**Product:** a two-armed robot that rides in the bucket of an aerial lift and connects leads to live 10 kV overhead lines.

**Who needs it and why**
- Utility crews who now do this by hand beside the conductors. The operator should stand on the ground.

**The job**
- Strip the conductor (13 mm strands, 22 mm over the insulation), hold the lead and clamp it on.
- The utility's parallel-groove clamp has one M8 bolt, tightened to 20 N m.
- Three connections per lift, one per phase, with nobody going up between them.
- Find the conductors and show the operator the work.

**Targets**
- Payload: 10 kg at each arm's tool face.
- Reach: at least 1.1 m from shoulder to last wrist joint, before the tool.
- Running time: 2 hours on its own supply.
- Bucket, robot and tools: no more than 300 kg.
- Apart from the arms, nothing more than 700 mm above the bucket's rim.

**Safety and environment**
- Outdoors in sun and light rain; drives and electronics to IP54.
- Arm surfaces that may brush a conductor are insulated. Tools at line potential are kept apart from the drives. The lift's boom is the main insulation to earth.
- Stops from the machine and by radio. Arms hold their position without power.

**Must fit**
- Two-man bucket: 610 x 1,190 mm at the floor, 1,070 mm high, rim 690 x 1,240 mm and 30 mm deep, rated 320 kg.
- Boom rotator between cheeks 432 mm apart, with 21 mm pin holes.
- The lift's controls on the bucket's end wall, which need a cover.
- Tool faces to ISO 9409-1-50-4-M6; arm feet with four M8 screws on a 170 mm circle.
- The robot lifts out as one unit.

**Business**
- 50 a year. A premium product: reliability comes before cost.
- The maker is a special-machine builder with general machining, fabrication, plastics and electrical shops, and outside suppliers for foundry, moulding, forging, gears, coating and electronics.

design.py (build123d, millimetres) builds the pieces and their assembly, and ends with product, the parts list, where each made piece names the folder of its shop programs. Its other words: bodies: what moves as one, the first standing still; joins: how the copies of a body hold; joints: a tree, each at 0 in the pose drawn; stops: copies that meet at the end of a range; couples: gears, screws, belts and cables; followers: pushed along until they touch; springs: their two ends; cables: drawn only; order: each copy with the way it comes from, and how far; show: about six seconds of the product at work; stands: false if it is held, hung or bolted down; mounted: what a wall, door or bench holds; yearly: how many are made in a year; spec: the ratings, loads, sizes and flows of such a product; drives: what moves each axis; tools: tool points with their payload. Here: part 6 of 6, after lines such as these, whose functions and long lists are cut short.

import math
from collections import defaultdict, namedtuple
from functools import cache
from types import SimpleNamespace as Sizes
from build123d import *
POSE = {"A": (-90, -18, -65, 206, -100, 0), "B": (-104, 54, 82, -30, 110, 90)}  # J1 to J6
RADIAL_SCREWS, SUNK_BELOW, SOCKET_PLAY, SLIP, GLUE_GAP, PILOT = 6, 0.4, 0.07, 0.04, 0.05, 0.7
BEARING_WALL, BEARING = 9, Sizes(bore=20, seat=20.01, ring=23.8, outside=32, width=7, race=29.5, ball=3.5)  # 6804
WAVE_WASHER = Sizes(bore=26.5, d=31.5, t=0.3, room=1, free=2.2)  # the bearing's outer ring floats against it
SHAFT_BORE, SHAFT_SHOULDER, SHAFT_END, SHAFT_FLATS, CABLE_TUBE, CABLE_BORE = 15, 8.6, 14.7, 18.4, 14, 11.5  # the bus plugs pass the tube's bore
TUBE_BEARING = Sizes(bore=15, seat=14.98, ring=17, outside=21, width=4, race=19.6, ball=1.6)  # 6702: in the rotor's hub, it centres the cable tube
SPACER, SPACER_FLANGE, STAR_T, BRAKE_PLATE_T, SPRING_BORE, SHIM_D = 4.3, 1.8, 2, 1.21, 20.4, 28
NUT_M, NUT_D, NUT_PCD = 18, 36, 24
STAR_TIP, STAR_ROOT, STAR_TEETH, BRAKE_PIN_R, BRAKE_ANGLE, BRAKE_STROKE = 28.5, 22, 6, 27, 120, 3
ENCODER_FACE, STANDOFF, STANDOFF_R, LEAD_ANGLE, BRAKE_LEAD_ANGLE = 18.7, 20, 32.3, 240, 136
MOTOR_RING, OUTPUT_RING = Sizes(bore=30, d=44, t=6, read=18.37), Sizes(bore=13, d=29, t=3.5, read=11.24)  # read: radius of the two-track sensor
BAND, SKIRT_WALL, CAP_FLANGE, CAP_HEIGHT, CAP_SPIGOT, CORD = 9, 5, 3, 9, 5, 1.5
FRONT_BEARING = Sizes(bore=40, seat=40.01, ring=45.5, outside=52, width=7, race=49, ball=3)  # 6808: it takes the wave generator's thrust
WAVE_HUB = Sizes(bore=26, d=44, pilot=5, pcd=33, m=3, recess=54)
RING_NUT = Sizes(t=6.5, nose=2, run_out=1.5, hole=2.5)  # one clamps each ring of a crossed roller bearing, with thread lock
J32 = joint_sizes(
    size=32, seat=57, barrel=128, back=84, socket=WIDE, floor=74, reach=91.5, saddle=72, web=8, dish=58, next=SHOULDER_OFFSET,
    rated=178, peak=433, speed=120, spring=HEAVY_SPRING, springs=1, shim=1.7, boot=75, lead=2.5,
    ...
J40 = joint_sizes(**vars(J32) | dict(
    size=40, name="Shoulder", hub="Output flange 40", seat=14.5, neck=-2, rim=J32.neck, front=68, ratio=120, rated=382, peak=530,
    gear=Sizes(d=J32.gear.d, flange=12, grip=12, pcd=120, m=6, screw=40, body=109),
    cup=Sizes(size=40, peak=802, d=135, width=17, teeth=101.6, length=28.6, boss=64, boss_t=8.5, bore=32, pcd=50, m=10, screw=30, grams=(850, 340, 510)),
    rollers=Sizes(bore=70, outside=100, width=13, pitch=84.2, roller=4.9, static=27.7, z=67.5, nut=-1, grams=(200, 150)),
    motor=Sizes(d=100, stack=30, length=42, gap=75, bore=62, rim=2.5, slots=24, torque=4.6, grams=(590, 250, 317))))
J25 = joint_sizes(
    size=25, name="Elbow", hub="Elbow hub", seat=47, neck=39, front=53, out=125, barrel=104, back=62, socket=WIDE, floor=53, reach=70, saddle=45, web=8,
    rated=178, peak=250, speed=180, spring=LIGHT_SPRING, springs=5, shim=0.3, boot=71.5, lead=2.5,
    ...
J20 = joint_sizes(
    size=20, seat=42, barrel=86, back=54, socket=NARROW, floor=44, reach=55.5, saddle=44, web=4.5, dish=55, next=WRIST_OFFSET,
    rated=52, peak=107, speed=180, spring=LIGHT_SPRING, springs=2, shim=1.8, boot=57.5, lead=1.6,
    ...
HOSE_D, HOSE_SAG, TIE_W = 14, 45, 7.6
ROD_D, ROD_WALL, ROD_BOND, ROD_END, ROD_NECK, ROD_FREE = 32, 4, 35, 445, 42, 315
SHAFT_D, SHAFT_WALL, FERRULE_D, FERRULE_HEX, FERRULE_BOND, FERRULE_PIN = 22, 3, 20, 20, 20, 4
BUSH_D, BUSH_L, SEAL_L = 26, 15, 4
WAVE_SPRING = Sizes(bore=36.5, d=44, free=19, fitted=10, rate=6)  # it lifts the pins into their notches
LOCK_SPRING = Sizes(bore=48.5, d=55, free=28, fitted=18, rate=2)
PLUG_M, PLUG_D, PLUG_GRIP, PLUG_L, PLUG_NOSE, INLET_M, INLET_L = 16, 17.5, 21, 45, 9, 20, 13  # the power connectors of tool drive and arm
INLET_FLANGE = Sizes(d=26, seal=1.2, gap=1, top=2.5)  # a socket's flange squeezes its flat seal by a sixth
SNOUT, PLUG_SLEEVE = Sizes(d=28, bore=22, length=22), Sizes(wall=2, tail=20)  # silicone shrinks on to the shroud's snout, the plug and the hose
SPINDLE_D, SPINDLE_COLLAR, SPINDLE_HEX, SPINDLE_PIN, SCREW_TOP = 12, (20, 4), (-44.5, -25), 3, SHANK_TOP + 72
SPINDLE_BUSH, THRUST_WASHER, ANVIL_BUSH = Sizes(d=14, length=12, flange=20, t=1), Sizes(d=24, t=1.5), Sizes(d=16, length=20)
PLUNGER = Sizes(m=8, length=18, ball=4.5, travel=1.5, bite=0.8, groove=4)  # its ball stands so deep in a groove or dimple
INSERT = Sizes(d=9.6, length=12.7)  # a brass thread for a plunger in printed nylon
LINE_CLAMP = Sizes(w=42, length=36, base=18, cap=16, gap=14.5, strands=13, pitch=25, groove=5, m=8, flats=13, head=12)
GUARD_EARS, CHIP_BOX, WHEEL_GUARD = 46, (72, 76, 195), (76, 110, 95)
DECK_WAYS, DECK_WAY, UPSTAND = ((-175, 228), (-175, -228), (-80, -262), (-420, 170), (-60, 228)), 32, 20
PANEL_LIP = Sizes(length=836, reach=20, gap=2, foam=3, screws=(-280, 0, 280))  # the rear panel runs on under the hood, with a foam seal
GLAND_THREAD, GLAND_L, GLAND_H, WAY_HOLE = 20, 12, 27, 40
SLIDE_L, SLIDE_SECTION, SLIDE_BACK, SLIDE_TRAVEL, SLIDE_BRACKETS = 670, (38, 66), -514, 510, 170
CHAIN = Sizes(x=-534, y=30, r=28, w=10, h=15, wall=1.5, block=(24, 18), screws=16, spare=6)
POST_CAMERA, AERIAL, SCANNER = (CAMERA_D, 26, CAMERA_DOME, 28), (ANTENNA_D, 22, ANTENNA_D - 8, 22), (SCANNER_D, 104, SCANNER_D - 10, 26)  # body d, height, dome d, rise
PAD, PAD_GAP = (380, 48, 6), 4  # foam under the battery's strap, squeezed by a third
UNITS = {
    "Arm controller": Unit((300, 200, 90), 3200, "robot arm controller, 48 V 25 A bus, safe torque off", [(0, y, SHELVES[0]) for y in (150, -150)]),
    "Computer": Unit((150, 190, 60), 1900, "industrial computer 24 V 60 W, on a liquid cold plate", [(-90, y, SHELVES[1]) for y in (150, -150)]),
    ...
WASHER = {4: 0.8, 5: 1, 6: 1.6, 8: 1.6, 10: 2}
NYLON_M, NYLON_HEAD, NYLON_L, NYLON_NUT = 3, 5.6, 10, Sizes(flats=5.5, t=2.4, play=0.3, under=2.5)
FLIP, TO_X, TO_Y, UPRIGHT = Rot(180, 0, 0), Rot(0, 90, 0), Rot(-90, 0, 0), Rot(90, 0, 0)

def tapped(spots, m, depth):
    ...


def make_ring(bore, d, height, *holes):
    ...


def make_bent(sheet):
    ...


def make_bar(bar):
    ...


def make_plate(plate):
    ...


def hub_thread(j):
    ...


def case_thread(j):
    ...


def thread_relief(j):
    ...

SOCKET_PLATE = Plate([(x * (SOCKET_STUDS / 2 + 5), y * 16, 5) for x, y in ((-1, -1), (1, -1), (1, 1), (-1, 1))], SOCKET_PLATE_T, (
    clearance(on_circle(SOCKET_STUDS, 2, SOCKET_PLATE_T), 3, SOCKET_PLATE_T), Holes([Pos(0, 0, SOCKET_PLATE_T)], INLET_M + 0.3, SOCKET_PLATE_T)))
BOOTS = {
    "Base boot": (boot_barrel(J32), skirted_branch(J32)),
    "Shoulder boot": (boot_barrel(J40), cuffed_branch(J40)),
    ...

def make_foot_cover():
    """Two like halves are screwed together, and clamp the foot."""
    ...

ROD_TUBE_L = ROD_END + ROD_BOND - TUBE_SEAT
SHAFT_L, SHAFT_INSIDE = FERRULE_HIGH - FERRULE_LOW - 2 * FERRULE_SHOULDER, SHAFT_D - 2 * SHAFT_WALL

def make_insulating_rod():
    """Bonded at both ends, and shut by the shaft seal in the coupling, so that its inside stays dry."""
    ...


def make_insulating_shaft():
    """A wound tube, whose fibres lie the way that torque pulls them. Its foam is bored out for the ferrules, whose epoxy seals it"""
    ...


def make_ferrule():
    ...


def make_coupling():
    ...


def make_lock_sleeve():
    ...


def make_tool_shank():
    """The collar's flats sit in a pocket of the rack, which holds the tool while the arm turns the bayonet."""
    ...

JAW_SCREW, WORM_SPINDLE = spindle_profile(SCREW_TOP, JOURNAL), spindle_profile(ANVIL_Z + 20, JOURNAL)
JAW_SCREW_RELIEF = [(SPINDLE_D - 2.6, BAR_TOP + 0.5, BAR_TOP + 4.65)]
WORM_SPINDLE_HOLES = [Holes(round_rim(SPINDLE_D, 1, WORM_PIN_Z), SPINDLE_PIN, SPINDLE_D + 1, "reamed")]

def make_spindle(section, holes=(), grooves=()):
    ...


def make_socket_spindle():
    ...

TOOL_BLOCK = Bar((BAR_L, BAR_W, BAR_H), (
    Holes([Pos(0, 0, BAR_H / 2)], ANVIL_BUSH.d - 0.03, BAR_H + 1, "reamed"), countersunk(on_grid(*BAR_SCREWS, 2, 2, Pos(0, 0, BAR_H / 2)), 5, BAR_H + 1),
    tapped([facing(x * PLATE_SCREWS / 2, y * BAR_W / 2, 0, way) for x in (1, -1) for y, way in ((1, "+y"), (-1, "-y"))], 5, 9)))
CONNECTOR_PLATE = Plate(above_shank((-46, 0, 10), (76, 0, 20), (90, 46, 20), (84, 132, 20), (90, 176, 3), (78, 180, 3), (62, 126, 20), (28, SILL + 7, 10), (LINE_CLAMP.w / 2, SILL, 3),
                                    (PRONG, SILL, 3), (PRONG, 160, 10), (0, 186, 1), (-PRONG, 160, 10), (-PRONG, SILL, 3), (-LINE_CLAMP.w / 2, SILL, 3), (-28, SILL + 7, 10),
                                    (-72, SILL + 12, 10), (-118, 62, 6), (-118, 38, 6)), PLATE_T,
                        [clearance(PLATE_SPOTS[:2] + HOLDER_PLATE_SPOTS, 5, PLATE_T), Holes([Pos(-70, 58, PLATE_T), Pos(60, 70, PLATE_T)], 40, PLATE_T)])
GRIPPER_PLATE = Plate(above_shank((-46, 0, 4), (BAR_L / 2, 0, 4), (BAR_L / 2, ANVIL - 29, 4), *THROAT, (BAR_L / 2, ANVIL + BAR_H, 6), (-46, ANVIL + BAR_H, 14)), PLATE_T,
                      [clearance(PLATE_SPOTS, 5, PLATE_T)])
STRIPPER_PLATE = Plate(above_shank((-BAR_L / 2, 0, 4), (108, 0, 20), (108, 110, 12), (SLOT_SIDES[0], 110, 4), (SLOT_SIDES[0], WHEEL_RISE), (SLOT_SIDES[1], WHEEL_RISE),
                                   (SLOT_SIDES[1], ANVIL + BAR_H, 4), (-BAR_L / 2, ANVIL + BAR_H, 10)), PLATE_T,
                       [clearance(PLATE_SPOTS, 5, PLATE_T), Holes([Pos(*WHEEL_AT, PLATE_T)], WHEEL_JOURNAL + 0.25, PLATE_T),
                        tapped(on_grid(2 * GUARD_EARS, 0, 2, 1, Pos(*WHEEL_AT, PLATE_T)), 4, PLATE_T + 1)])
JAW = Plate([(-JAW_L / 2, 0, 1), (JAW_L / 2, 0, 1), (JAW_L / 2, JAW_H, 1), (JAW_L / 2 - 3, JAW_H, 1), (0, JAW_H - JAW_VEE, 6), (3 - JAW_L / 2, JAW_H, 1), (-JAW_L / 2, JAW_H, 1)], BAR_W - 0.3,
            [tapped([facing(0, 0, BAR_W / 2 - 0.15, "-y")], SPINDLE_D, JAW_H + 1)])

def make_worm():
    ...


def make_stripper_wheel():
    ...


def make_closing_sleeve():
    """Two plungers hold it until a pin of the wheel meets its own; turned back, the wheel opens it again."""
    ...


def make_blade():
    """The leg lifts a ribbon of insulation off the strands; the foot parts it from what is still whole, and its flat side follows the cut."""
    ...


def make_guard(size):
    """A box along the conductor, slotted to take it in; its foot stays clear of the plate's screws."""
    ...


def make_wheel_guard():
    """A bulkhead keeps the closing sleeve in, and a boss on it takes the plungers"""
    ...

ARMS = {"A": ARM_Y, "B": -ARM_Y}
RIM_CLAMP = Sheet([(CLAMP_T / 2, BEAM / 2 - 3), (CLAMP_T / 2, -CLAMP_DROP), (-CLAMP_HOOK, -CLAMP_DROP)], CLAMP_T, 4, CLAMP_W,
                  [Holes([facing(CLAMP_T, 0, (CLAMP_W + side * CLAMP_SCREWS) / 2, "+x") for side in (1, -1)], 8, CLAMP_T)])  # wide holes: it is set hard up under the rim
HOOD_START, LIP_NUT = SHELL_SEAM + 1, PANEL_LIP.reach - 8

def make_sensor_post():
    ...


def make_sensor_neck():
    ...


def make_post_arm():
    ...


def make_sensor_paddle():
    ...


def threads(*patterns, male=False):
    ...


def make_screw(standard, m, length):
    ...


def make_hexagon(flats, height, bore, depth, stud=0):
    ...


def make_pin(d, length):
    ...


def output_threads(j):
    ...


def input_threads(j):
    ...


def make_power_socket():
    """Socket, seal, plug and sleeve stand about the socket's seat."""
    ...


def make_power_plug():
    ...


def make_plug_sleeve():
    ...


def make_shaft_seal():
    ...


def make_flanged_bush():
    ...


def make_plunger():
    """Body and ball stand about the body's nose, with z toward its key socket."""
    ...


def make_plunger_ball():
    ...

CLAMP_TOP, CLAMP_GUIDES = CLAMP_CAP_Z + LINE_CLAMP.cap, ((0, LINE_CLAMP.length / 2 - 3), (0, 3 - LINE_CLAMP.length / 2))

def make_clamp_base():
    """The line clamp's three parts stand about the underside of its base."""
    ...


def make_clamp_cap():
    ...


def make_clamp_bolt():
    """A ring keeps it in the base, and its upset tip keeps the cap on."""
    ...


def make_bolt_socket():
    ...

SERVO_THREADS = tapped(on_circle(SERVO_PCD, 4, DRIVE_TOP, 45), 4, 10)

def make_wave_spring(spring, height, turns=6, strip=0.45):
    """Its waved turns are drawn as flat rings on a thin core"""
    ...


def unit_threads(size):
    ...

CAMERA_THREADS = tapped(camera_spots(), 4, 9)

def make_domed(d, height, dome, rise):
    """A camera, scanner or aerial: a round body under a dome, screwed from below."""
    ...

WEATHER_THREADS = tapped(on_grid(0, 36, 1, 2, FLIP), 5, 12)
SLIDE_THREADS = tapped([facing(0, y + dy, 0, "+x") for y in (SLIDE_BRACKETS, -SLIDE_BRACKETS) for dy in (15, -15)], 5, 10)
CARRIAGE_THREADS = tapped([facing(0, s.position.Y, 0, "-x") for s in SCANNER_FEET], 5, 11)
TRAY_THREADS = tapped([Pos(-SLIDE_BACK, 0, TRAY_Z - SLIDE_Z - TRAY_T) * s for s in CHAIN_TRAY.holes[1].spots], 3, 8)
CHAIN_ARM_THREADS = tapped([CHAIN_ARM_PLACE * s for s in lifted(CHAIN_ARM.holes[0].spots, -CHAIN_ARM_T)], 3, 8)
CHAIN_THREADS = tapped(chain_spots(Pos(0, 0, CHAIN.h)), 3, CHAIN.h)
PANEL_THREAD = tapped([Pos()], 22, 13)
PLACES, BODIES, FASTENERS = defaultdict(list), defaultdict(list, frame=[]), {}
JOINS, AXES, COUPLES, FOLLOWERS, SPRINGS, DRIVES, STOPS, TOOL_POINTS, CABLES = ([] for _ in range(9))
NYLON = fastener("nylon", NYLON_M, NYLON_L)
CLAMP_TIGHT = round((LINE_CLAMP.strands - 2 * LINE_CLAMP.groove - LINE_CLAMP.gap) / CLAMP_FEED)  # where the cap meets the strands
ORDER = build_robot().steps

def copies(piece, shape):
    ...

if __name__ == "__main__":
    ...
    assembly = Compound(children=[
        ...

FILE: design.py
        *copies("Plug sleeve", make_plug_sleeve()),  # Plug sleeve
        *copies("Power socket", make_power_socket()),  # Power socket
        *copies("Socket seal", make_ring(INLET_M, INLET_FLANGE.d, INLET_FLANGE.seal)),  # Socket seal
        *copies("Power plug", make_power_plug()),  # Power plug
        *copies("Socket plate", make_plate(SOCKET_PLATE)),  # Socket plate
        *copies("Insulating shaft", make_insulating_shaft()),  # Insulating shaft
        *copies("Ferrule", make_ferrule()),  # Ferrule
        *copies("Dowel pin 4x22", make_pin(FERRULE_PIN, SHAFT_D)),  # Dowel pin 4x22
        *copies("Dowel pin 3x20", make_pin(3, 20)),  # Dowel pin 3x20
        *copies("Coupling", make_coupling()),  # Coupling
        *copies("Bush", make_ring(FERRULE_D, BUSH_D, BUSH_L)),  # Bush
        *copies("Shaft seal", make_shaft_seal()),  # Shaft seal
        *copies("Lock spring", make_wave_spring(LOCK_SPRING, LOCK_SPRING.fitted)),  # Lock spring
        *copies("Lock sleeve", make_lock_sleeve()),  # Lock sleeve
        *copies("Tool shank", make_tool_shank()),  # Tool shank
        *copies("Spindle bush", make_ring(SPINDLE_D + SLIP, SPINDLE_BUSH.d, SPINDLE_BUSH.length)),  # Spindle bush
        *copies("Flanged bush", make_flanged_bush()),  # Flanged bush
        *copies("Thrust washer", make_ring(SPINDLE_D + 0.2, THRUST_WASHER.d, THRUST_WASHER.t)),  # Thrust washer
        *copies("Coupled tool spring", make_wave_spring(WAVE_SPRING, WAVE_SPRING.fitted)),  # Coupled tool spring
        *copies("Jaw screw", make_spindle(JAW_SCREW, grooves=JAW_SCREW_RELIEF)),  # Jaw screw
        *copies("Tool block", make_bar(TOOL_BLOCK)),  # Tool block
        *copies("Jaw", make_plate(JAW)),  # Jaw
        *copies("Connector plate", make_plate(CONNECTOR_PLATE)),  # Connector plate
        *copies("Socket spindle", make_socket_spindle()),  # Socket spindle
        *copies("Bolt socket", make_bolt_socket()),  # Bolt socket
        *copies("Line clamp base", make_clamp_base()),  # Line clamp base
        *copies("Line clamp cap", make_clamp_cap()),  # Line clamp cap
        *copies("Line clamp bolt", make_clamp_bolt()),  # Line clamp bolt
        *copies("Plunger", make_plunger()),  # Plunger
        *copies("Plunger ball", make_plunger_ball()),  # Plunger ball
        *copies("Threaded insert", make_ring(PLUNGER.m, INSERT.d, INSERT.length)),  # Threaded insert
        *copies("Insulating rod", make_insulating_rod()),  # Insulating rod
        *copies("Foot cover", make_foot_cover()),  # Foot cover
        *copies("Nylon nut M3", make_hexagon(NYLON_NUT.flats, NYLON_NUT.t, NYLON_M, NYLON_NUT.t)),  # Nylon nut M3
        *copies("Sensor neck", make_sensor_neck()),  # Sensor neck
        *copies("Sensor paddle", make_sensor_paddle()),  # Sensor paddle
        *copies("Post camera", make_domed(*POST_CAMERA)),  # Post camera
        *copies("Aerial", make_domed(*AERIAL)),  # Aerial
        *copies("Post arm", make_post_arm()),  # Post arm
        *copies("Sensor post", make_sensor_post()),  # Sensor post
        *copies("Rim clamp", make_bent(RIM_CLAMP)),  # Rim clamp
        *copies("Racked tool spring", make_wave_spring(WAVE_SPRING, WAVE_SPRING.free)),  # Racked tool spring
        *copies("Worm spindle", make_spindle(WORM_SPINDLE, WORM_SPINDLE_HOLES)),  # Worm spindle
        *copies("Worm", make_worm()),  # Worm
        *copies("Dowel pin 3x18", make_pin(3, 18)),  # Dowel pin 3x18
        *copies("Stripper wheel", make_stripper_wheel()),  # Stripper wheel
        *copies("Stripper plate", make_plate(STRIPPER_PLATE)),  # Stripper plate
        *copies("Anvil bush", make_ring(SPINDLE_D + SLIP, ANVIL_BUSH.d, ANVIL_BUSH.length)),  # Anvil bush
        *copies("Closing sleeve", make_closing_sleeve()),  # Closing sleeve
        *copies("Blade", make_blade()),  # Blade
        *copies("Washer M4", make_ring(4.3, 9, 0.8)),  # Washer M4
        *copies("Wheel guard", make_wheel_guard()),  # Wheel guard
        *copies("Chip box", make_guard(CHIP_BOX)),  # Chip box
        *copies("Gripper plate", make_plate(GRIPPER_PLATE)),  # Gripper plate
        *copies("Sunk screw M3x8", make_screw("ISO10642", 3, 8)),  # Sunk screw M3x8
        *copies("Sunk screw M4x10", make_screw("ISO10642", 4, 10)),  # Sunk screw M4x10
        *copies("Sunk screw M5x35", make_screw("ISO10642", 5, 35)),  # Sunk screw M5x35
        *copies("Sunk screw M6x12", make_screw("ISO10642", 6, 12)),  # Sunk screw M6x12
        *copies("Sunk screw M6x25", make_screw("ISO10642", 6, 25)),  # Sunk screw M6x25
        *copies("Sunk screw M8x30", make_screw("ISO10642", 8, 30)),  # Sunk screw M8x30
        *copies("Cap screw M2.5x8", make_screw("ISO4762", 2.5, 8)),  # Cap screw M2.5x8
        *copies("Cap screw M3x6", make_screw("ISO4762", 3, 6)),  # Cap screw M3x6
        *copies("Cap screw M3x10", make_screw("ISO4762", 3, 10)),  # Cap screw M3x10
        *copies("Cap screw M3x14", make_screw("ISO4762", 3, 14)),  # Cap screw M3x14
        *copies("Cap screw M4x10", make_screw("ISO4762", 4, 10)),  # Cap screw M4x10
        *copies("Cap screw M4x12", make_screw("ISO4762", 4, 12)),  # Cap screw M4x12
        *copies("Cap screw M4x16", make_screw("ISO4762", 4, 16)),  # Cap screw M4x16
        *copies("Cap screw M5x10", make_screw("ISO4762", 5, 10)),  # Cap screw M5x10
        *copies("Cap screw M5x12", make_screw("ISO4762", 5, 12)),  # Cap screw M5x12
        *copies("Cap screw M5x14", make_screw("ISO4762", 5, 14)),  # Cap screw M5x14
        *copies("Cap screw M5x16", make_screw("ISO4762", 5, 16)),  # Cap screw M5x16
        *copies("Cap screw M5x20", make_screw("ISO4762", 5, 20)),  # Cap screw M5x20
        *copies("Cap screw M5x25", make_screw("ISO4762", 5, 25)),  # Cap screw M5x25
        *copies("Cap screw M5x30", make_screw("ISO4762", 5, 30)),  # Cap screw M5x30
        *copies("Cap screw M6x16", make_screw("ISO4762", 6, 16)),  # Cap screw M6x16
        *copies("Cap screw M6x20", make_screw("ISO4762", 6, 20)),  # Cap screw M6x20
        *copies("Cap screw M6x40", make_screw("ISO4762", 6, 40)),  # Cap screw M6x40
        *copies("Cap screw M8x25", make_screw("ISO4762", 8, 25)),  # Cap screw M8x25
        *copies("Cap screw M8x40", make_screw("ISO4762", 8, 40)),  # Cap screw M8x40
        *copies("Cap screw M10x30", make_screw("ISO4762", 10, 30)),  # Cap screw M10x30
        *copies("Cap screw M10x45", make_screw("ISO4762", 10, 45)),  # Cap screw M10x45
        *copies("Button screw M3x8", make_screw("ISO7380", 3, 8)),  # Button screw M3x8
        *copies("Button screw M4x8", make_screw("ISO7380", 4, 8)),  # Button screw M4x8
        *copies("Button screw M4x10", make_screw("ISO7380", 4, 10)),  # Button screw M4x10
        *copies("Button screw M4x12", make_screw("ISO7380", 4, 12)),  # Button screw M4x12
        *copies("Button screw M5x8", make_screw("ISO7380", 5, 8)),  # Button screw M5x8
        *copies("Button screw M6x12", make_screw("ISO7380", 6, 12)),  # Button screw M6x12
        *copies("Button screw M6x16", make_screw("ISO7380", 6, 16)),  # Button screw M6x16
        *copies("Nylon screw M3x10", make_screw("nylon", NYLON_M, NYLON_L)),  # Nylon screw M3x10
    ])


# ================================================================ Product
ORANGE, BLACK, WHITE, RED = "#f07d12", "#1b1b1d", "#eceff0", "#b5142c"
ALLOY, CAST, SHEET, STAINLESS, FREE_STAINLESS = "aluminium 6061-T6", "aluminium A356", "aluminium 5052-H32", "stainless steel 304", "stainless steel 303"
ANODISED = "black anodised"
SIZES, CUP_JOINTS = (J32, J25, J20), (J40, J25)


def sized(*names, joints=SIZES):
    return [f"{name} {j.size}" for name in names for j in joints]


def by_joint(*names):
    return [f"{j.name} {name}" for name in names for j in CUP_JOINTS]


MADE = [
    (CAST, "aluminium", [*sized("Housing"), "Elbow", "Pedestal"]),
    (ALLOY, "aluminium", [*sized("Joint cap"), *sized("Output flange", joints=(J32, J20)), "Tool flange", "Arm foot", "Upper arm tube", "Forearm tube",
                          "Drive body", "Coupling", "Lock sleeve", "Tool shank", "Hood rail", "Frame post", "Cover bar", "Backing bar"]),
    (ALLOY, ANODISED, ["Deck plate", "Front beam", "Rim beam", "End beam", "Rod socket", "Tool block", "Connector plate", "Gripper plate", "Stripper plate"]),
    (ALLOY, f"{ORANGE} paint", ["Sensor post", "Sensor neck"]),
    (SHEET, "aluminium", ["Lower shelf", "Upper shelf", "Case panel", "Slide bracket", "Battery strap", "Chain tray"]),
    (SHEET, f"{BLACK} paint", ["Rear panel"]),
    (FREE_STAINLESS, "stainless steel", [*sized("Rotor shaft", "Cable tube"), "Brake nut", "Ferrule"]),
    ("stainless steel 17-4PH", "stainless steel", ["Jaw screw", "Socket spindle"]),  # they take the tool servo's stall torque; the bar is sold aged to H1150, and is cut as it comes
    (FREE_STAINLESS, "stainless steel", ["Worm spindle", "Worm", "Closing sleeve"]),
    (STAINLESS, "stainless steel", ["Rim clamp", "Plinth stay", "Chain arm", "Socket plate"]),
    ("steel C45", "blackened steel", ["Brake spacer", "Brake star", "Brake plate"]),
    ("phosphor bronze", "bronze", ["Jaw", "Stripper wheel"]),
    ("tool steel O1", "blackened steel", ["Blade"]),
    (SHEET, f"{WHITE} paint", ["Bucket bracket"]),
    ("PA12", f"{ORANGE} paint", [*(f"{link} {end} collar" for link in ("Upper arm", "Forearm") for end in ("lower", "upper")), "Foot cover", "Base skirt", "Flange cover", "Camera pod"]),
    ("silicone", f"{ORANGE} rubber", list(BOOTS)),
    ("PA12", f"{BLACK} paint", ["Drive shroud", "Wheel guard", "Chip box", "Scanner pod", "Post arm", "Sensor paddle"]),
    ("HDPE", f"{ORANGE} plastic", [*sized("Cover left", "Cover right", "Cover lid"), "Upper arm sleeve", "Forearm sleeve"]),
    ("ASA", f"{WHITE} plastic", ["Control cover"]),
    ("ASA", f"{ORANGE} plastic", ["Plinth", "Hood", "Hood rib"]),
    ("phenolic laminate", f"{BLACK} plastic", ["Tool rack", "Rack strut"]),
    ("acetal (POM)", f"{BLACK} plastic", ["Clamp holder", "Clamp stand"]),
    ("FR4", "green", ["Drive board"]),
    (CAST, "aluminium", ["Housing 40"]),
    (ALLOY, "aluminium", [*by_joint("gear case", "outer nut", "inner nut", "motor shield"), *(j.hub for j in CUP_JOINTS)]),
    (FREE_STAINLESS, "stainless steel", ["Rotor shaft 40", "Cable tube 40"]),
    ("steel C45", "blackened steel", by_joint("cup ring")),
]
PIECES = {name: {"folder": name.lower().replace(" ", "_"), "material": material, "finish": finish} for material, finish, names in MADE for name in names}
PIECES["Jaw"]["threads"] = threads(*JAW.holes)
PIECES["Brake nut"]["threads"] = threads(tapped([Pos(0, 0, SHAFT_END)], NUT_M, SHAFT_END - SHAFT_SHOULDER))
PIECES["Jaw screw"]["threads"] = threads(tapped([Pos(0, 0, SCREW_TOP)], SPINDLE_D, SCREW_TOP - JAW_SCREW_RELIEF[0][2]), male=True)


def buy(name, sold_as, material, finish, grams=None, **more):
    PIECES[name] = {"bought": sold_as, "material": material, "finish": finish, **({"grams": grams} if grams else {}), **more}


for j in (J32, J20):
    reducer = f"strain wave reducer, high-torque hollow unit {j.size}, {j.ratio} to 1, {j.rated} N m rated, {j.peak} N m peak, bore {j.gear.bore}"
    buy(f"Reducer housing {j.size}", reducer, "steel", "steel", j.gear.grams[0])
    buy(f"Reducer output {j.size}", reducer, "steel", "steel", j.gear.grams[1], threads=threads(output_threads(j)))
    buy(f"Wave generator {j.size}", reducer, "steel", "steel", j.gear.grams[2], threads=threads(input_threads(j)))
for j in CUP_JOINTS:
    reducer = f"strain wave reducer, high-torque cup component set {j.cup.size}, {j.ratio} to 1, {j.rated} N m rated, {j.cup.peak} N m peak, bolted wave generator, bore {WAVE_HUB.bore}"
    rollers = f"crossed roller bearing {j.rollers.bore} x {j.rollers.outside} x {j.rollers.width}, split outer ring, {j.rollers.static} kN, sealed on both sides"
    for part, material, grams in zip(("circular spline", "flexspline", "wave generator"), ("cast iron", "alloy steel", "bearing steel"), j.cup.grams):
        buy(f"{j.name} {part}", reducer, material, "steel", grams)
    for ring, grams in zip(("outer", "inner"), j.rollers.grams):
        buy(f"{j.name} bearing {ring} ring", rollers, "bearing steel 100Cr6", "steel", grams)
    PIECES[j.hub]["threads"] = threads(hub_thread(j), male=True)
    PIECES[f"{j.name} inner nut"]["threads"] = threads(tapped([Pos(0, 0, RING_NUT.t)], j.rollers.bore, RING_NUT.t))
    PIECES[f"{j.name} gear case"]["threads"] = threads(case_thread(j))
    PIECES[f"{j.name} outer nut"]["threads"] = threads(tapped([Pos(0, 0, RING_NUT.t)], case_thread(j).d, RING_NUT.t - RING_NUT.nose), male=True)
for j in (J40, *SIZES):
    motor = f"frameless brushless motor 48 V, {j.motor.d} x {j.motor.stack}, bore {j.motor.bore}, {j.motor.torque} N m rated"
    buy(f"Stator {j.size}", motor, "laminated silicon steel", "steel", j.motor.grams[0])
    buy(f"Windings {j.size}", motor, "copper, potted", "copper", j.motor.grams[1])
    buy(f"Motor rotor {j.size}", motor, "steel ring with neodymium magnets", "nickel", j.motor.grams[2])
    PIECES[f"Rotor shaft {j.size}"]["threads"] = threads(tapped([Pos(0, 0, j.rear - SHAFT_END) * FLIP], NUT_M, thread_relief(j)[1] - j.rear + SHAFT_END), male=True)
for j in SIZES:
    buy(f"Disc spring {j.size}", f"disc spring {j.spring.kind}, {j.spring.d} x {SPRING_BORE} x {j.spring.t}, {j.spring.free} free, {j.spring.newtons} N as fitted", "spring steel 51CrV4", "blackened spring steel")
    buy(f"Brake shim {j.size}", f"shim ring DIN 988 {BEARING.bore} x {SHIM_D} x {j.shim}", "steel", "steel")
    buy(f"O-ring {j.size}", f"O-ring {j.skirt - 3} x {CORD}, NBR 70", "rubber NBR", "black rubber")
for name, unit in UNITS.items():
    buy(name, unit.sold_as, "aluminium", "dark grey paint", unit.grams, threads=threads(unit_threads(unit.size)))
CLASSES = {"ISO4762": "12.9", "ISO10642": "10.9"}  # these go into metal with medium thread lock
for name, (standard, m, length) in FASTENERS.items():
    PIECES[name] = {"bought": f"{standard} M{m}x{length}", **({"material": f"steel, class {CLASSES[standard]}", "finish": "zinc steel"} if standard in CLASSES else {"finish": "stainless steel"})}
buy(NYLON, f"nylon pan head screw M{NYLON_M} x {NYLON_L}", "PA6", f"{ORANGE} plastic", 0.13, threads=threads(tapped([Pos()], NYLON_M, NYLON_L), male=True))
PIECES.update({name: {"bought": standard} for name, standard in (
    ("Bearing outer ring", "BEARING 6804"), ("Bearing inner ring", "BEARING 6804"), *((f"Dowel pin {size}", f"ISO2338 {size}") for size in ("3x18", "3x20", "4x10", "4x22", "6x14")),
    *((f"Washer M{m}", f"ISO7089 M{m}") for m in WASHER), ("Lock nut M10", "ISO7040 M10"), ("Clinch nut M4", "CLINCH M4"))})
for name, number, sizes, weights in (("Tube", 6702, TUBE_BEARING, (1.8, 1.5)), ("Front", 6808, FRONT_BEARING, (16, 17))):
    for ring, grams in zip(("outer", "inner"), weights):
        buy(f"{name} bearing {ring} ring", f"thin-section ball bearing {number} 2RS, {sizes.bore} x {sizes.outside} x {sizes.width}", "bearing steel 100Cr6", "steel", grams)
for name, t in (("Shelf grommet", 2), ("Case grommet", 1)):
    buy(name, f"rubber grommet for a 40 mm hole, 40 x 32, {t} mm panel", "rubber", "black rubber", 6.5, flexible=True)
buy("Deck grommet", f"sleeved rubber grommet for a {DECK_WAY} mm hole, {DECK_WAY} x {DECK_WAY - 6}, 16 mm panel", "rubber EPDM", "black rubber", 14, flexible=True)
buy("Bucket", "two-man aerial lift bucket 24 x 48 x 42 inch with step, ANSI A92.2, rated 320 kg", "glass-polyester laminate", f"{WHITE} plastic", 42000)
buy("Hose gland", "cable gland M20 x 1.5, long thread, cable 7 to 13 mm, nylon, IP68", "PA6", "black plastic", 13, threads=threads(tapped([Pos()], GLAND_THREAD, GLAND_L), male=True))
buy("Nylon nut M3", "nylon hexagon nut M3", "PA6", f"{ORANGE} plastic", 0.05, threads=threads(tapped([Pos(0, 0, NYLON_NUT.t)], NYLON_M, NYLON_NUT.t)))
buy("Gland nut", "nylon locknut M20 x 1.5", "PA6", "black plastic", 1.8, threads=threads(tapped([Pos(0, 0, 6)], GLAND_THREAD, 6)))
buy("Battery pad", f"self-adhesive EPDM foam strip {PAD[1]} x {PAD[2]}", "foam", "black rubber")
buy("Hood seal", f"self-adhesive EPDM foam strip {2 * (PANEL_LIP.reach - LIP_NUT)} x {PANEL_LIP.foam}", "foam", "black rubber")
buy("Plug sleeve", f"cold-shrink silicone sleeve for 10 kV cable ends, grips {HOSE_D - 2} to {SNOUT.d + 2}", "silicone", "black rubber")
buy("Socket seal", f"flat sealing washer {INLET_M} x {INLET_FLANGE.d} x {INLET_FLANGE.seal}, EPDM", "rubber EPDM", "black rubber")
CONNECTOR, PLUG_THREAD = "keyed, 48 V 26 A with a data pair, IP67", tapped([Pos(0, 0, INLET_FLANGE.top)], PLUG_M, PLUG_NOSE + 2)

for name, sold_as in (("Power socket", CONNECTOR), ("Charging socket", "keyed for the charger, touch-proof, 58 V 26 A, IP67 unmated")):
    buy(name, f"circular panel socket M16, {sold_as}", "brass", "nickel", 18,
        threads=threads(tapped([Pos()], INLET_M, INLET_L), male=True) + threads(PLUG_THREAD))
buy("Power plug", f"circular cable plug M16, {CONNECTOR}", "PA6", "black plastic", 25, threads=threads(PLUG_THREAD._replace(depth=PLUG_NOSE), male=True))
buy("Wave washer", f"bearing preload wave washer {WAVE_WASHER.d} x {WAVE_WASHER.bore} x {WAVE_WASHER.t}, {WAVE_WASHER.free} free, 30 N as fitted", "spring steel", "blackened spring steel", 0.5, flexible=True)
for link in ("Upper arm", "Forearm"):
    buy(f"{link} hose tie", f"double-loop cable tie {TIE_W} x 500, weatherproof nylon", "PA6", f"{ORANGE} plastic", 5, flexible=True)
buy("Standoff", "brass standoff M3 x 20, with a stud of 6", "brass", "brass", 4.5,
    threads=threads(tapped([Pos()], 3, 6), male=True) + threads(tapped([Pos(0, 0, STANDOFF)], 3, 6)))
for name, ring, pole, grams in (("Motor", MOTOR_RING, 2, 33), ("Output", OUTPUT_RING, 1.28, 12)):
    buy(f"{name} encoder ring", f"absolute magnetic encoder ring {ring.d} x {ring.bore}, master and nonius tracks of 32 and 31 pole pairs, poles {pole} wide", "steel", "blackened steel", grams)
SOLENOID = f"pin brake actuator: solenoid 48 V 3 W, spring-applied, stroke {BRAKE_STROKE}"
buy("Brake solenoid", SOLENOID, "steel", "zinc steel", 13)
buy("Brake pin", SOLENOID, "steel", "steel", 0.6)
SERVO = "servo actuator 48 V 200 W with planetary gearbox and driver, 10 N m, 100 rpm"
buy("Tool servo", SERVO, "aluminium", ANODISED, 760, threads=threads(SERVO_THREADS))
buy("Tool servo output", SERVO, "steel", "steel", 40)
buy("Insulating rod", f"glass-epoxy live-line tube IEC 61235, {ROD_D} x {ROD_WALL}, {ROD_TUBE_L} long", "glass-epoxy laminate", f"{RED} plastic", 240)
buy("Insulating shaft", f"glass-epoxy live-line tube, filament-wound at 45 degrees each way, foam-filled, tested to IEC 60855, {SHAFT_D} x {SHAFT_WALL}, {SHAFT_L} long",
    "glass-epoxy laminate", "#c9c27a plastic", 132)  # drilled through its bonded ferrules
buy("Bush", f"sintered bronze bush {FERRULE_D} x {BUSH_D} x {BUSH_L}", "sintered bronze", "bronze", 22)
buy("Shaft seal", f"radial shaft seal {FERRULE_D} x {BUSH_D} x {SEAL_L}, FKM", "rubber FKM", "black rubber", 2)
buy("Spindle bush", f"PTFE-lined bronze bush {SPINDLE_D} x {SPINDLE_BUSH.d} x {SPINDLE_BUSH.length}", "bronze", "bronze", 4)
buy("Flanged bush", f"PTFE-lined bronze flanged bush {SPINDLE_D} x {SPINDLE_BUSH.d} x {SPINDLE_BUSH.length}, flange {SPINDLE_BUSH.flange}", "bronze", "bronze", 5)
buy("Thrust washer", f"PTFE-lined bronze thrust washer {SPINDLE_D} x {THRUST_WASHER.d} x {THRUST_WASHER.t}", "bronze", "bronze", 4)
buy("Anvil bush", f"sintered bronze bush {SPINDLE_D} x {ANVIL_BUSH.d} x {ANVIL_BUSH.length}", "sintered bronze", "bronze", 12)
SPRUNG_BALL = f"ball spring plunger M{PLUNGER.m} x {PLUNGER.length} with locking patch, 36 to 60 N over {PLUNGER.travel}"
buy("Plunger", SPRUNG_BALL, "stainless steel", "stainless steel", 5, threads=threads(tapped([Pos(0, 0, PLUNGER.length)], PLUNGER.m, PLUNGER.length), male=True))
buy("Plunger ball", SPRUNG_BALL, "hardened stainless steel", "stainless steel", 0.4)
buy("Threaded insert", f"knurled heat-set insert M{PLUNGER.m} x {INSERT.length}, for a hole of {INSERT.d}", "brass", "brass", 3, threads=threads(tapped([Pos(0, 0, INSERT.length)], PLUNGER.m, INSERT.length)))
buy("Bolt socket", f"impact socket {LINE_CLAMP.flats}, 3/8 inch square drive", "hardened alloy steel", "blackened steel", 65)
TAP_CLAMP = f"parallel-groove line clamp for strands of {LINE_CLAMP.strands}, one captive M{LINE_CLAMP.m} bolt, 20 N m"
buy("Line clamp base", TAP_CLAMP, "aluminium", "aluminium", 62)
buy("Line clamp cap", TAP_CLAMP, "aluminium", "aluminium", 38, threads=threads(tapped([Pos(0, 0, CLAMP_TOP)], LINE_CLAMP.m, LINE_CLAMP.cap)))
buy("Line clamp bolt", TAP_CLAMP, "steel, class 8.8", "zinc steel", 34, threads=threads(tapped([Pos(0, 0, CLAMP_TOP)], LINE_CLAMP.m, CLAMP_TOP - 10), male=True))
buy("Lock spring", f"crest-to-crest wave spring {LOCK_SPRING.d} x {LOCK_SPRING.bore}, {LOCK_SPRING.free} long, {LOCK_SPRING.rate} N/mm, {LOCK_SPRING.rate * (LOCK_SPRING.free - LOCK_SPRING.fitted)} N as fitted",
    "stainless spring steel", "stainless steel", 12)
WAVED = f"crest-to-crest wave spring {WAVE_SPRING.d} x {WAVE_SPRING.bore}, {WAVE_SPRING.free} long, {WAVE_SPRING.rate} N/mm"
buy("Coupled tool spring", f"{WAVED}, {WAVE_SPRING.rate * (WAVE_SPRING.free - WAVE_SPRING.fitted):.0f} N as fitted", "stainless spring steel", "stainless steel", 14)
buy("Racked tool spring", WAVED, "stainless spring steel", "stainless steel", 14)
SLIDE = "enclosed ball screw slide with 48 V 100 W servo, stroke 510"
buy("Scanner slide", SLIDE, "aluminium", ANODISED, 3400, threads=threads(SLIDE_THREADS, TRAY_THREADS))
buy("Scanner carriage", SLIDE, "aluminium", ANODISED, 300, threads=threads(CARRIAGE_THREADS, CHAIN_ARM_THREADS))
for name, grams in (("Cable chain", 45), ("Chain end", 6)):
    buy(name, f"cable chain {CHAIN.w} x {CHAIN.h}, bend radius {CHAIN.r}, for a stroke of {SLIDE_TRAVEL}, with end blocks that grip the cable", "PA6-GF30", "black plastic", grams, threads=threads(CHAIN_THREADS))
buy("Battery", "lithium iron phosphate pack 48 V 60 Ah, with protection board and thermistor", "aluminium", "dark grey paint", 21000)
for name, sold_as, finish, grams in (("Laser scanner", "multi-beam laser scanner 24 V 10 W, IP67", BLACK, 830), ("Line camera", "dome camera 24 V 6 W, IP67", BLACK, 350),
                                     ("Post camera", "pan and tilt dome camera 24 V 6 W, IP67", BLACK, 380), ("Aerial", "satellite and 5G aerial, IP67", ORANGE, 250)):
    buy(name, sold_as, "PC", f"{finish} plastic", grams, threads=threads(CAMERA_THREADS))
buy("Weather sensor", "wind, humidity and light sensor 24 V 2 W", "ASA", f"{WHITE} plastic", 650, threads=threads(WEATHER_THREADS))
for name, sold_as, finish in (("Emergency stop", "emergency stop button 22 mm, latching, IP65", "red plastic"), ("Key switch", "key switch 22 mm, IP65", "chrome"), ("Radio aerial", "panel radio aerial 22 mm, IP65", "black plastic"),
                              ("Isolator handle", "lockable rotary handle 22 mm, IP65", "black plastic")):
    buy(name, sold_as, "PA6", finish, 40, threads=threads(PANEL_THREAD, male=True))
buy("Contact block", "fixing ring and terminal block for 22 mm panel parts, 24 V 3 A", "PA6", "black plastic", 30, threads=threads(tapped([Pos()], 22, 12)))
buy("Isolator", "two-pole battery isolator switch 60 V 63 A DC, for a 22 mm handle", "PA6", "black plastic", 130, threads=threads(tapped([Pos()], 22, 12)))


def move(seconds, **poses):
    values = {f"{label}{k + 1}": angle - POSE[label][k] for label in ARMS if label in poses for k, angle in enumerate(poses[label])}
    return {"move": {**values, **{name.replace("_", " "): value for name, value in poses.items() if name not in ARMS}}, "seconds": seconds}


product = {
    "name": "Dual-arm live-line robot",
    "yearly": 50,
    "pieces": PIECES,
    "bodies": dict(BODIES),
    "joins": JOINS,
    "joints": AXES,
    "stops": STOPS,
    "couples": COUPLES,
    "followers": FOLLOWERS,
    "springs": SPRINGS,
    "drives": DRIVES,
    "tools": TOOL_POINTS,
    # Supply rails; every cable carries its own return
    #   48 V, 63 A, in 16 mm2: battery, main fuse beside it, isolator, then the fuse box's two buses
    #     straight: 10 A to the converter, 20 A from the charging socket
    #     through two contactors in series: 25 A to each arm controller, 5 A to the slide's servo
    #   24 V, 15 A: converter, enabled by the key switch
    # Drives
    #   Each arm controller feeds its arm through the plug in the pedestal, and limits it to 15 A lasting and 25 A for a second.
    #   From there 48 V, return and a CAN pair run as loose cores from board to board through the hollow joints. Supply and CAN each have a keyed two-pole plug
    #   at each end, which passes the cable tubes. A round plug on a slack tail parts the arm from its pedestal.
    #   Each joint's board has a three-phase bridge with shunt amplifiers for its motor (cores of 2.5 mm2 for 18 A lasting and 29 A peak, in the wrists 0.75 mm2 for 11 A),
    #   a switch for its brake solenoid (two-core lead), and on its underside two nonius sensors that read the absolute angles of motor and output.
    #   Each tool servo has its own driver, fed from its arm's controller by the outer hose; no conductor passes the insulating rod.
    #   The slide's servo has its own driver, and a data cable from a computer. The laser scanner's lead runs through the cable chain to the other.
    # On 24 V, by one cable each: two computers, network switch, safety relay, stop receiver and cooler. The computers feed and read the three
    #   cameras, the scanner and the weather sensor; three aerials go to the network switch and one to the stop receiver.
    # Stop: both channels of the stop button and of the stop receiver, which opens at the operator's button or when its link is lost, hold the safety relay.
    #   It tells both controllers to brake, and half a second later drops the contactors. Without 48 V all drives stop and the brake pins drop into their stars.
    # Deck, frame and arms are bonded by their screws and have no earth: the lift's insulating boom parts them, and the bucket's bracket, from the ground.
    "cables": CABLES,
    "order": ORDER,
    "show": [move(2, scanner=400, A=(-75, 0, -85, 215, -115, 35), B=(-180, 0, 90, 10, 90, 60)),  # scan the line; both arms draw clear
             move(1.5, A=(-110, -5, -85, 215, -100, 0), B=(-258, 0, 110, 20, 90, 12)),  # the bare arm swings over the rack
             move(1, B=(-258, 17, 144.5, 71.5, 90, 12)),  # and lines its coupling up with the gripper's shank
             move(1, B=(-258, 0, 110, 20, 90, 12)),
             move(2, scanner=0, A=POSE["A"], B=(-262, 5, 50, 115, 90, 90)),  # one arm takes the tool to the conductor, the other comes to its side
             {**move(5.6, A_tool_drive=CLAMP_TIGHT, B_tool_drive=720), "steady": True},  # tighten the line clamp's bolt
             move(1.5, A=(-90, -8, -90, 222, -100, -20))],  # draw back
    "stands": False,
    "mounted": ["Bucket bracket-1"],
    # IP54 is that of the sealed joints and boxed units; hood and covers only shed the rain
    "spec": {"grams": 235600, "volts": 48, "watts": 900, "ip": 54, "run_hours": 2, "mates": [["Tool flange-1", "PCD 50"], ["Arm foot-1", "PCD 170"]]},
}
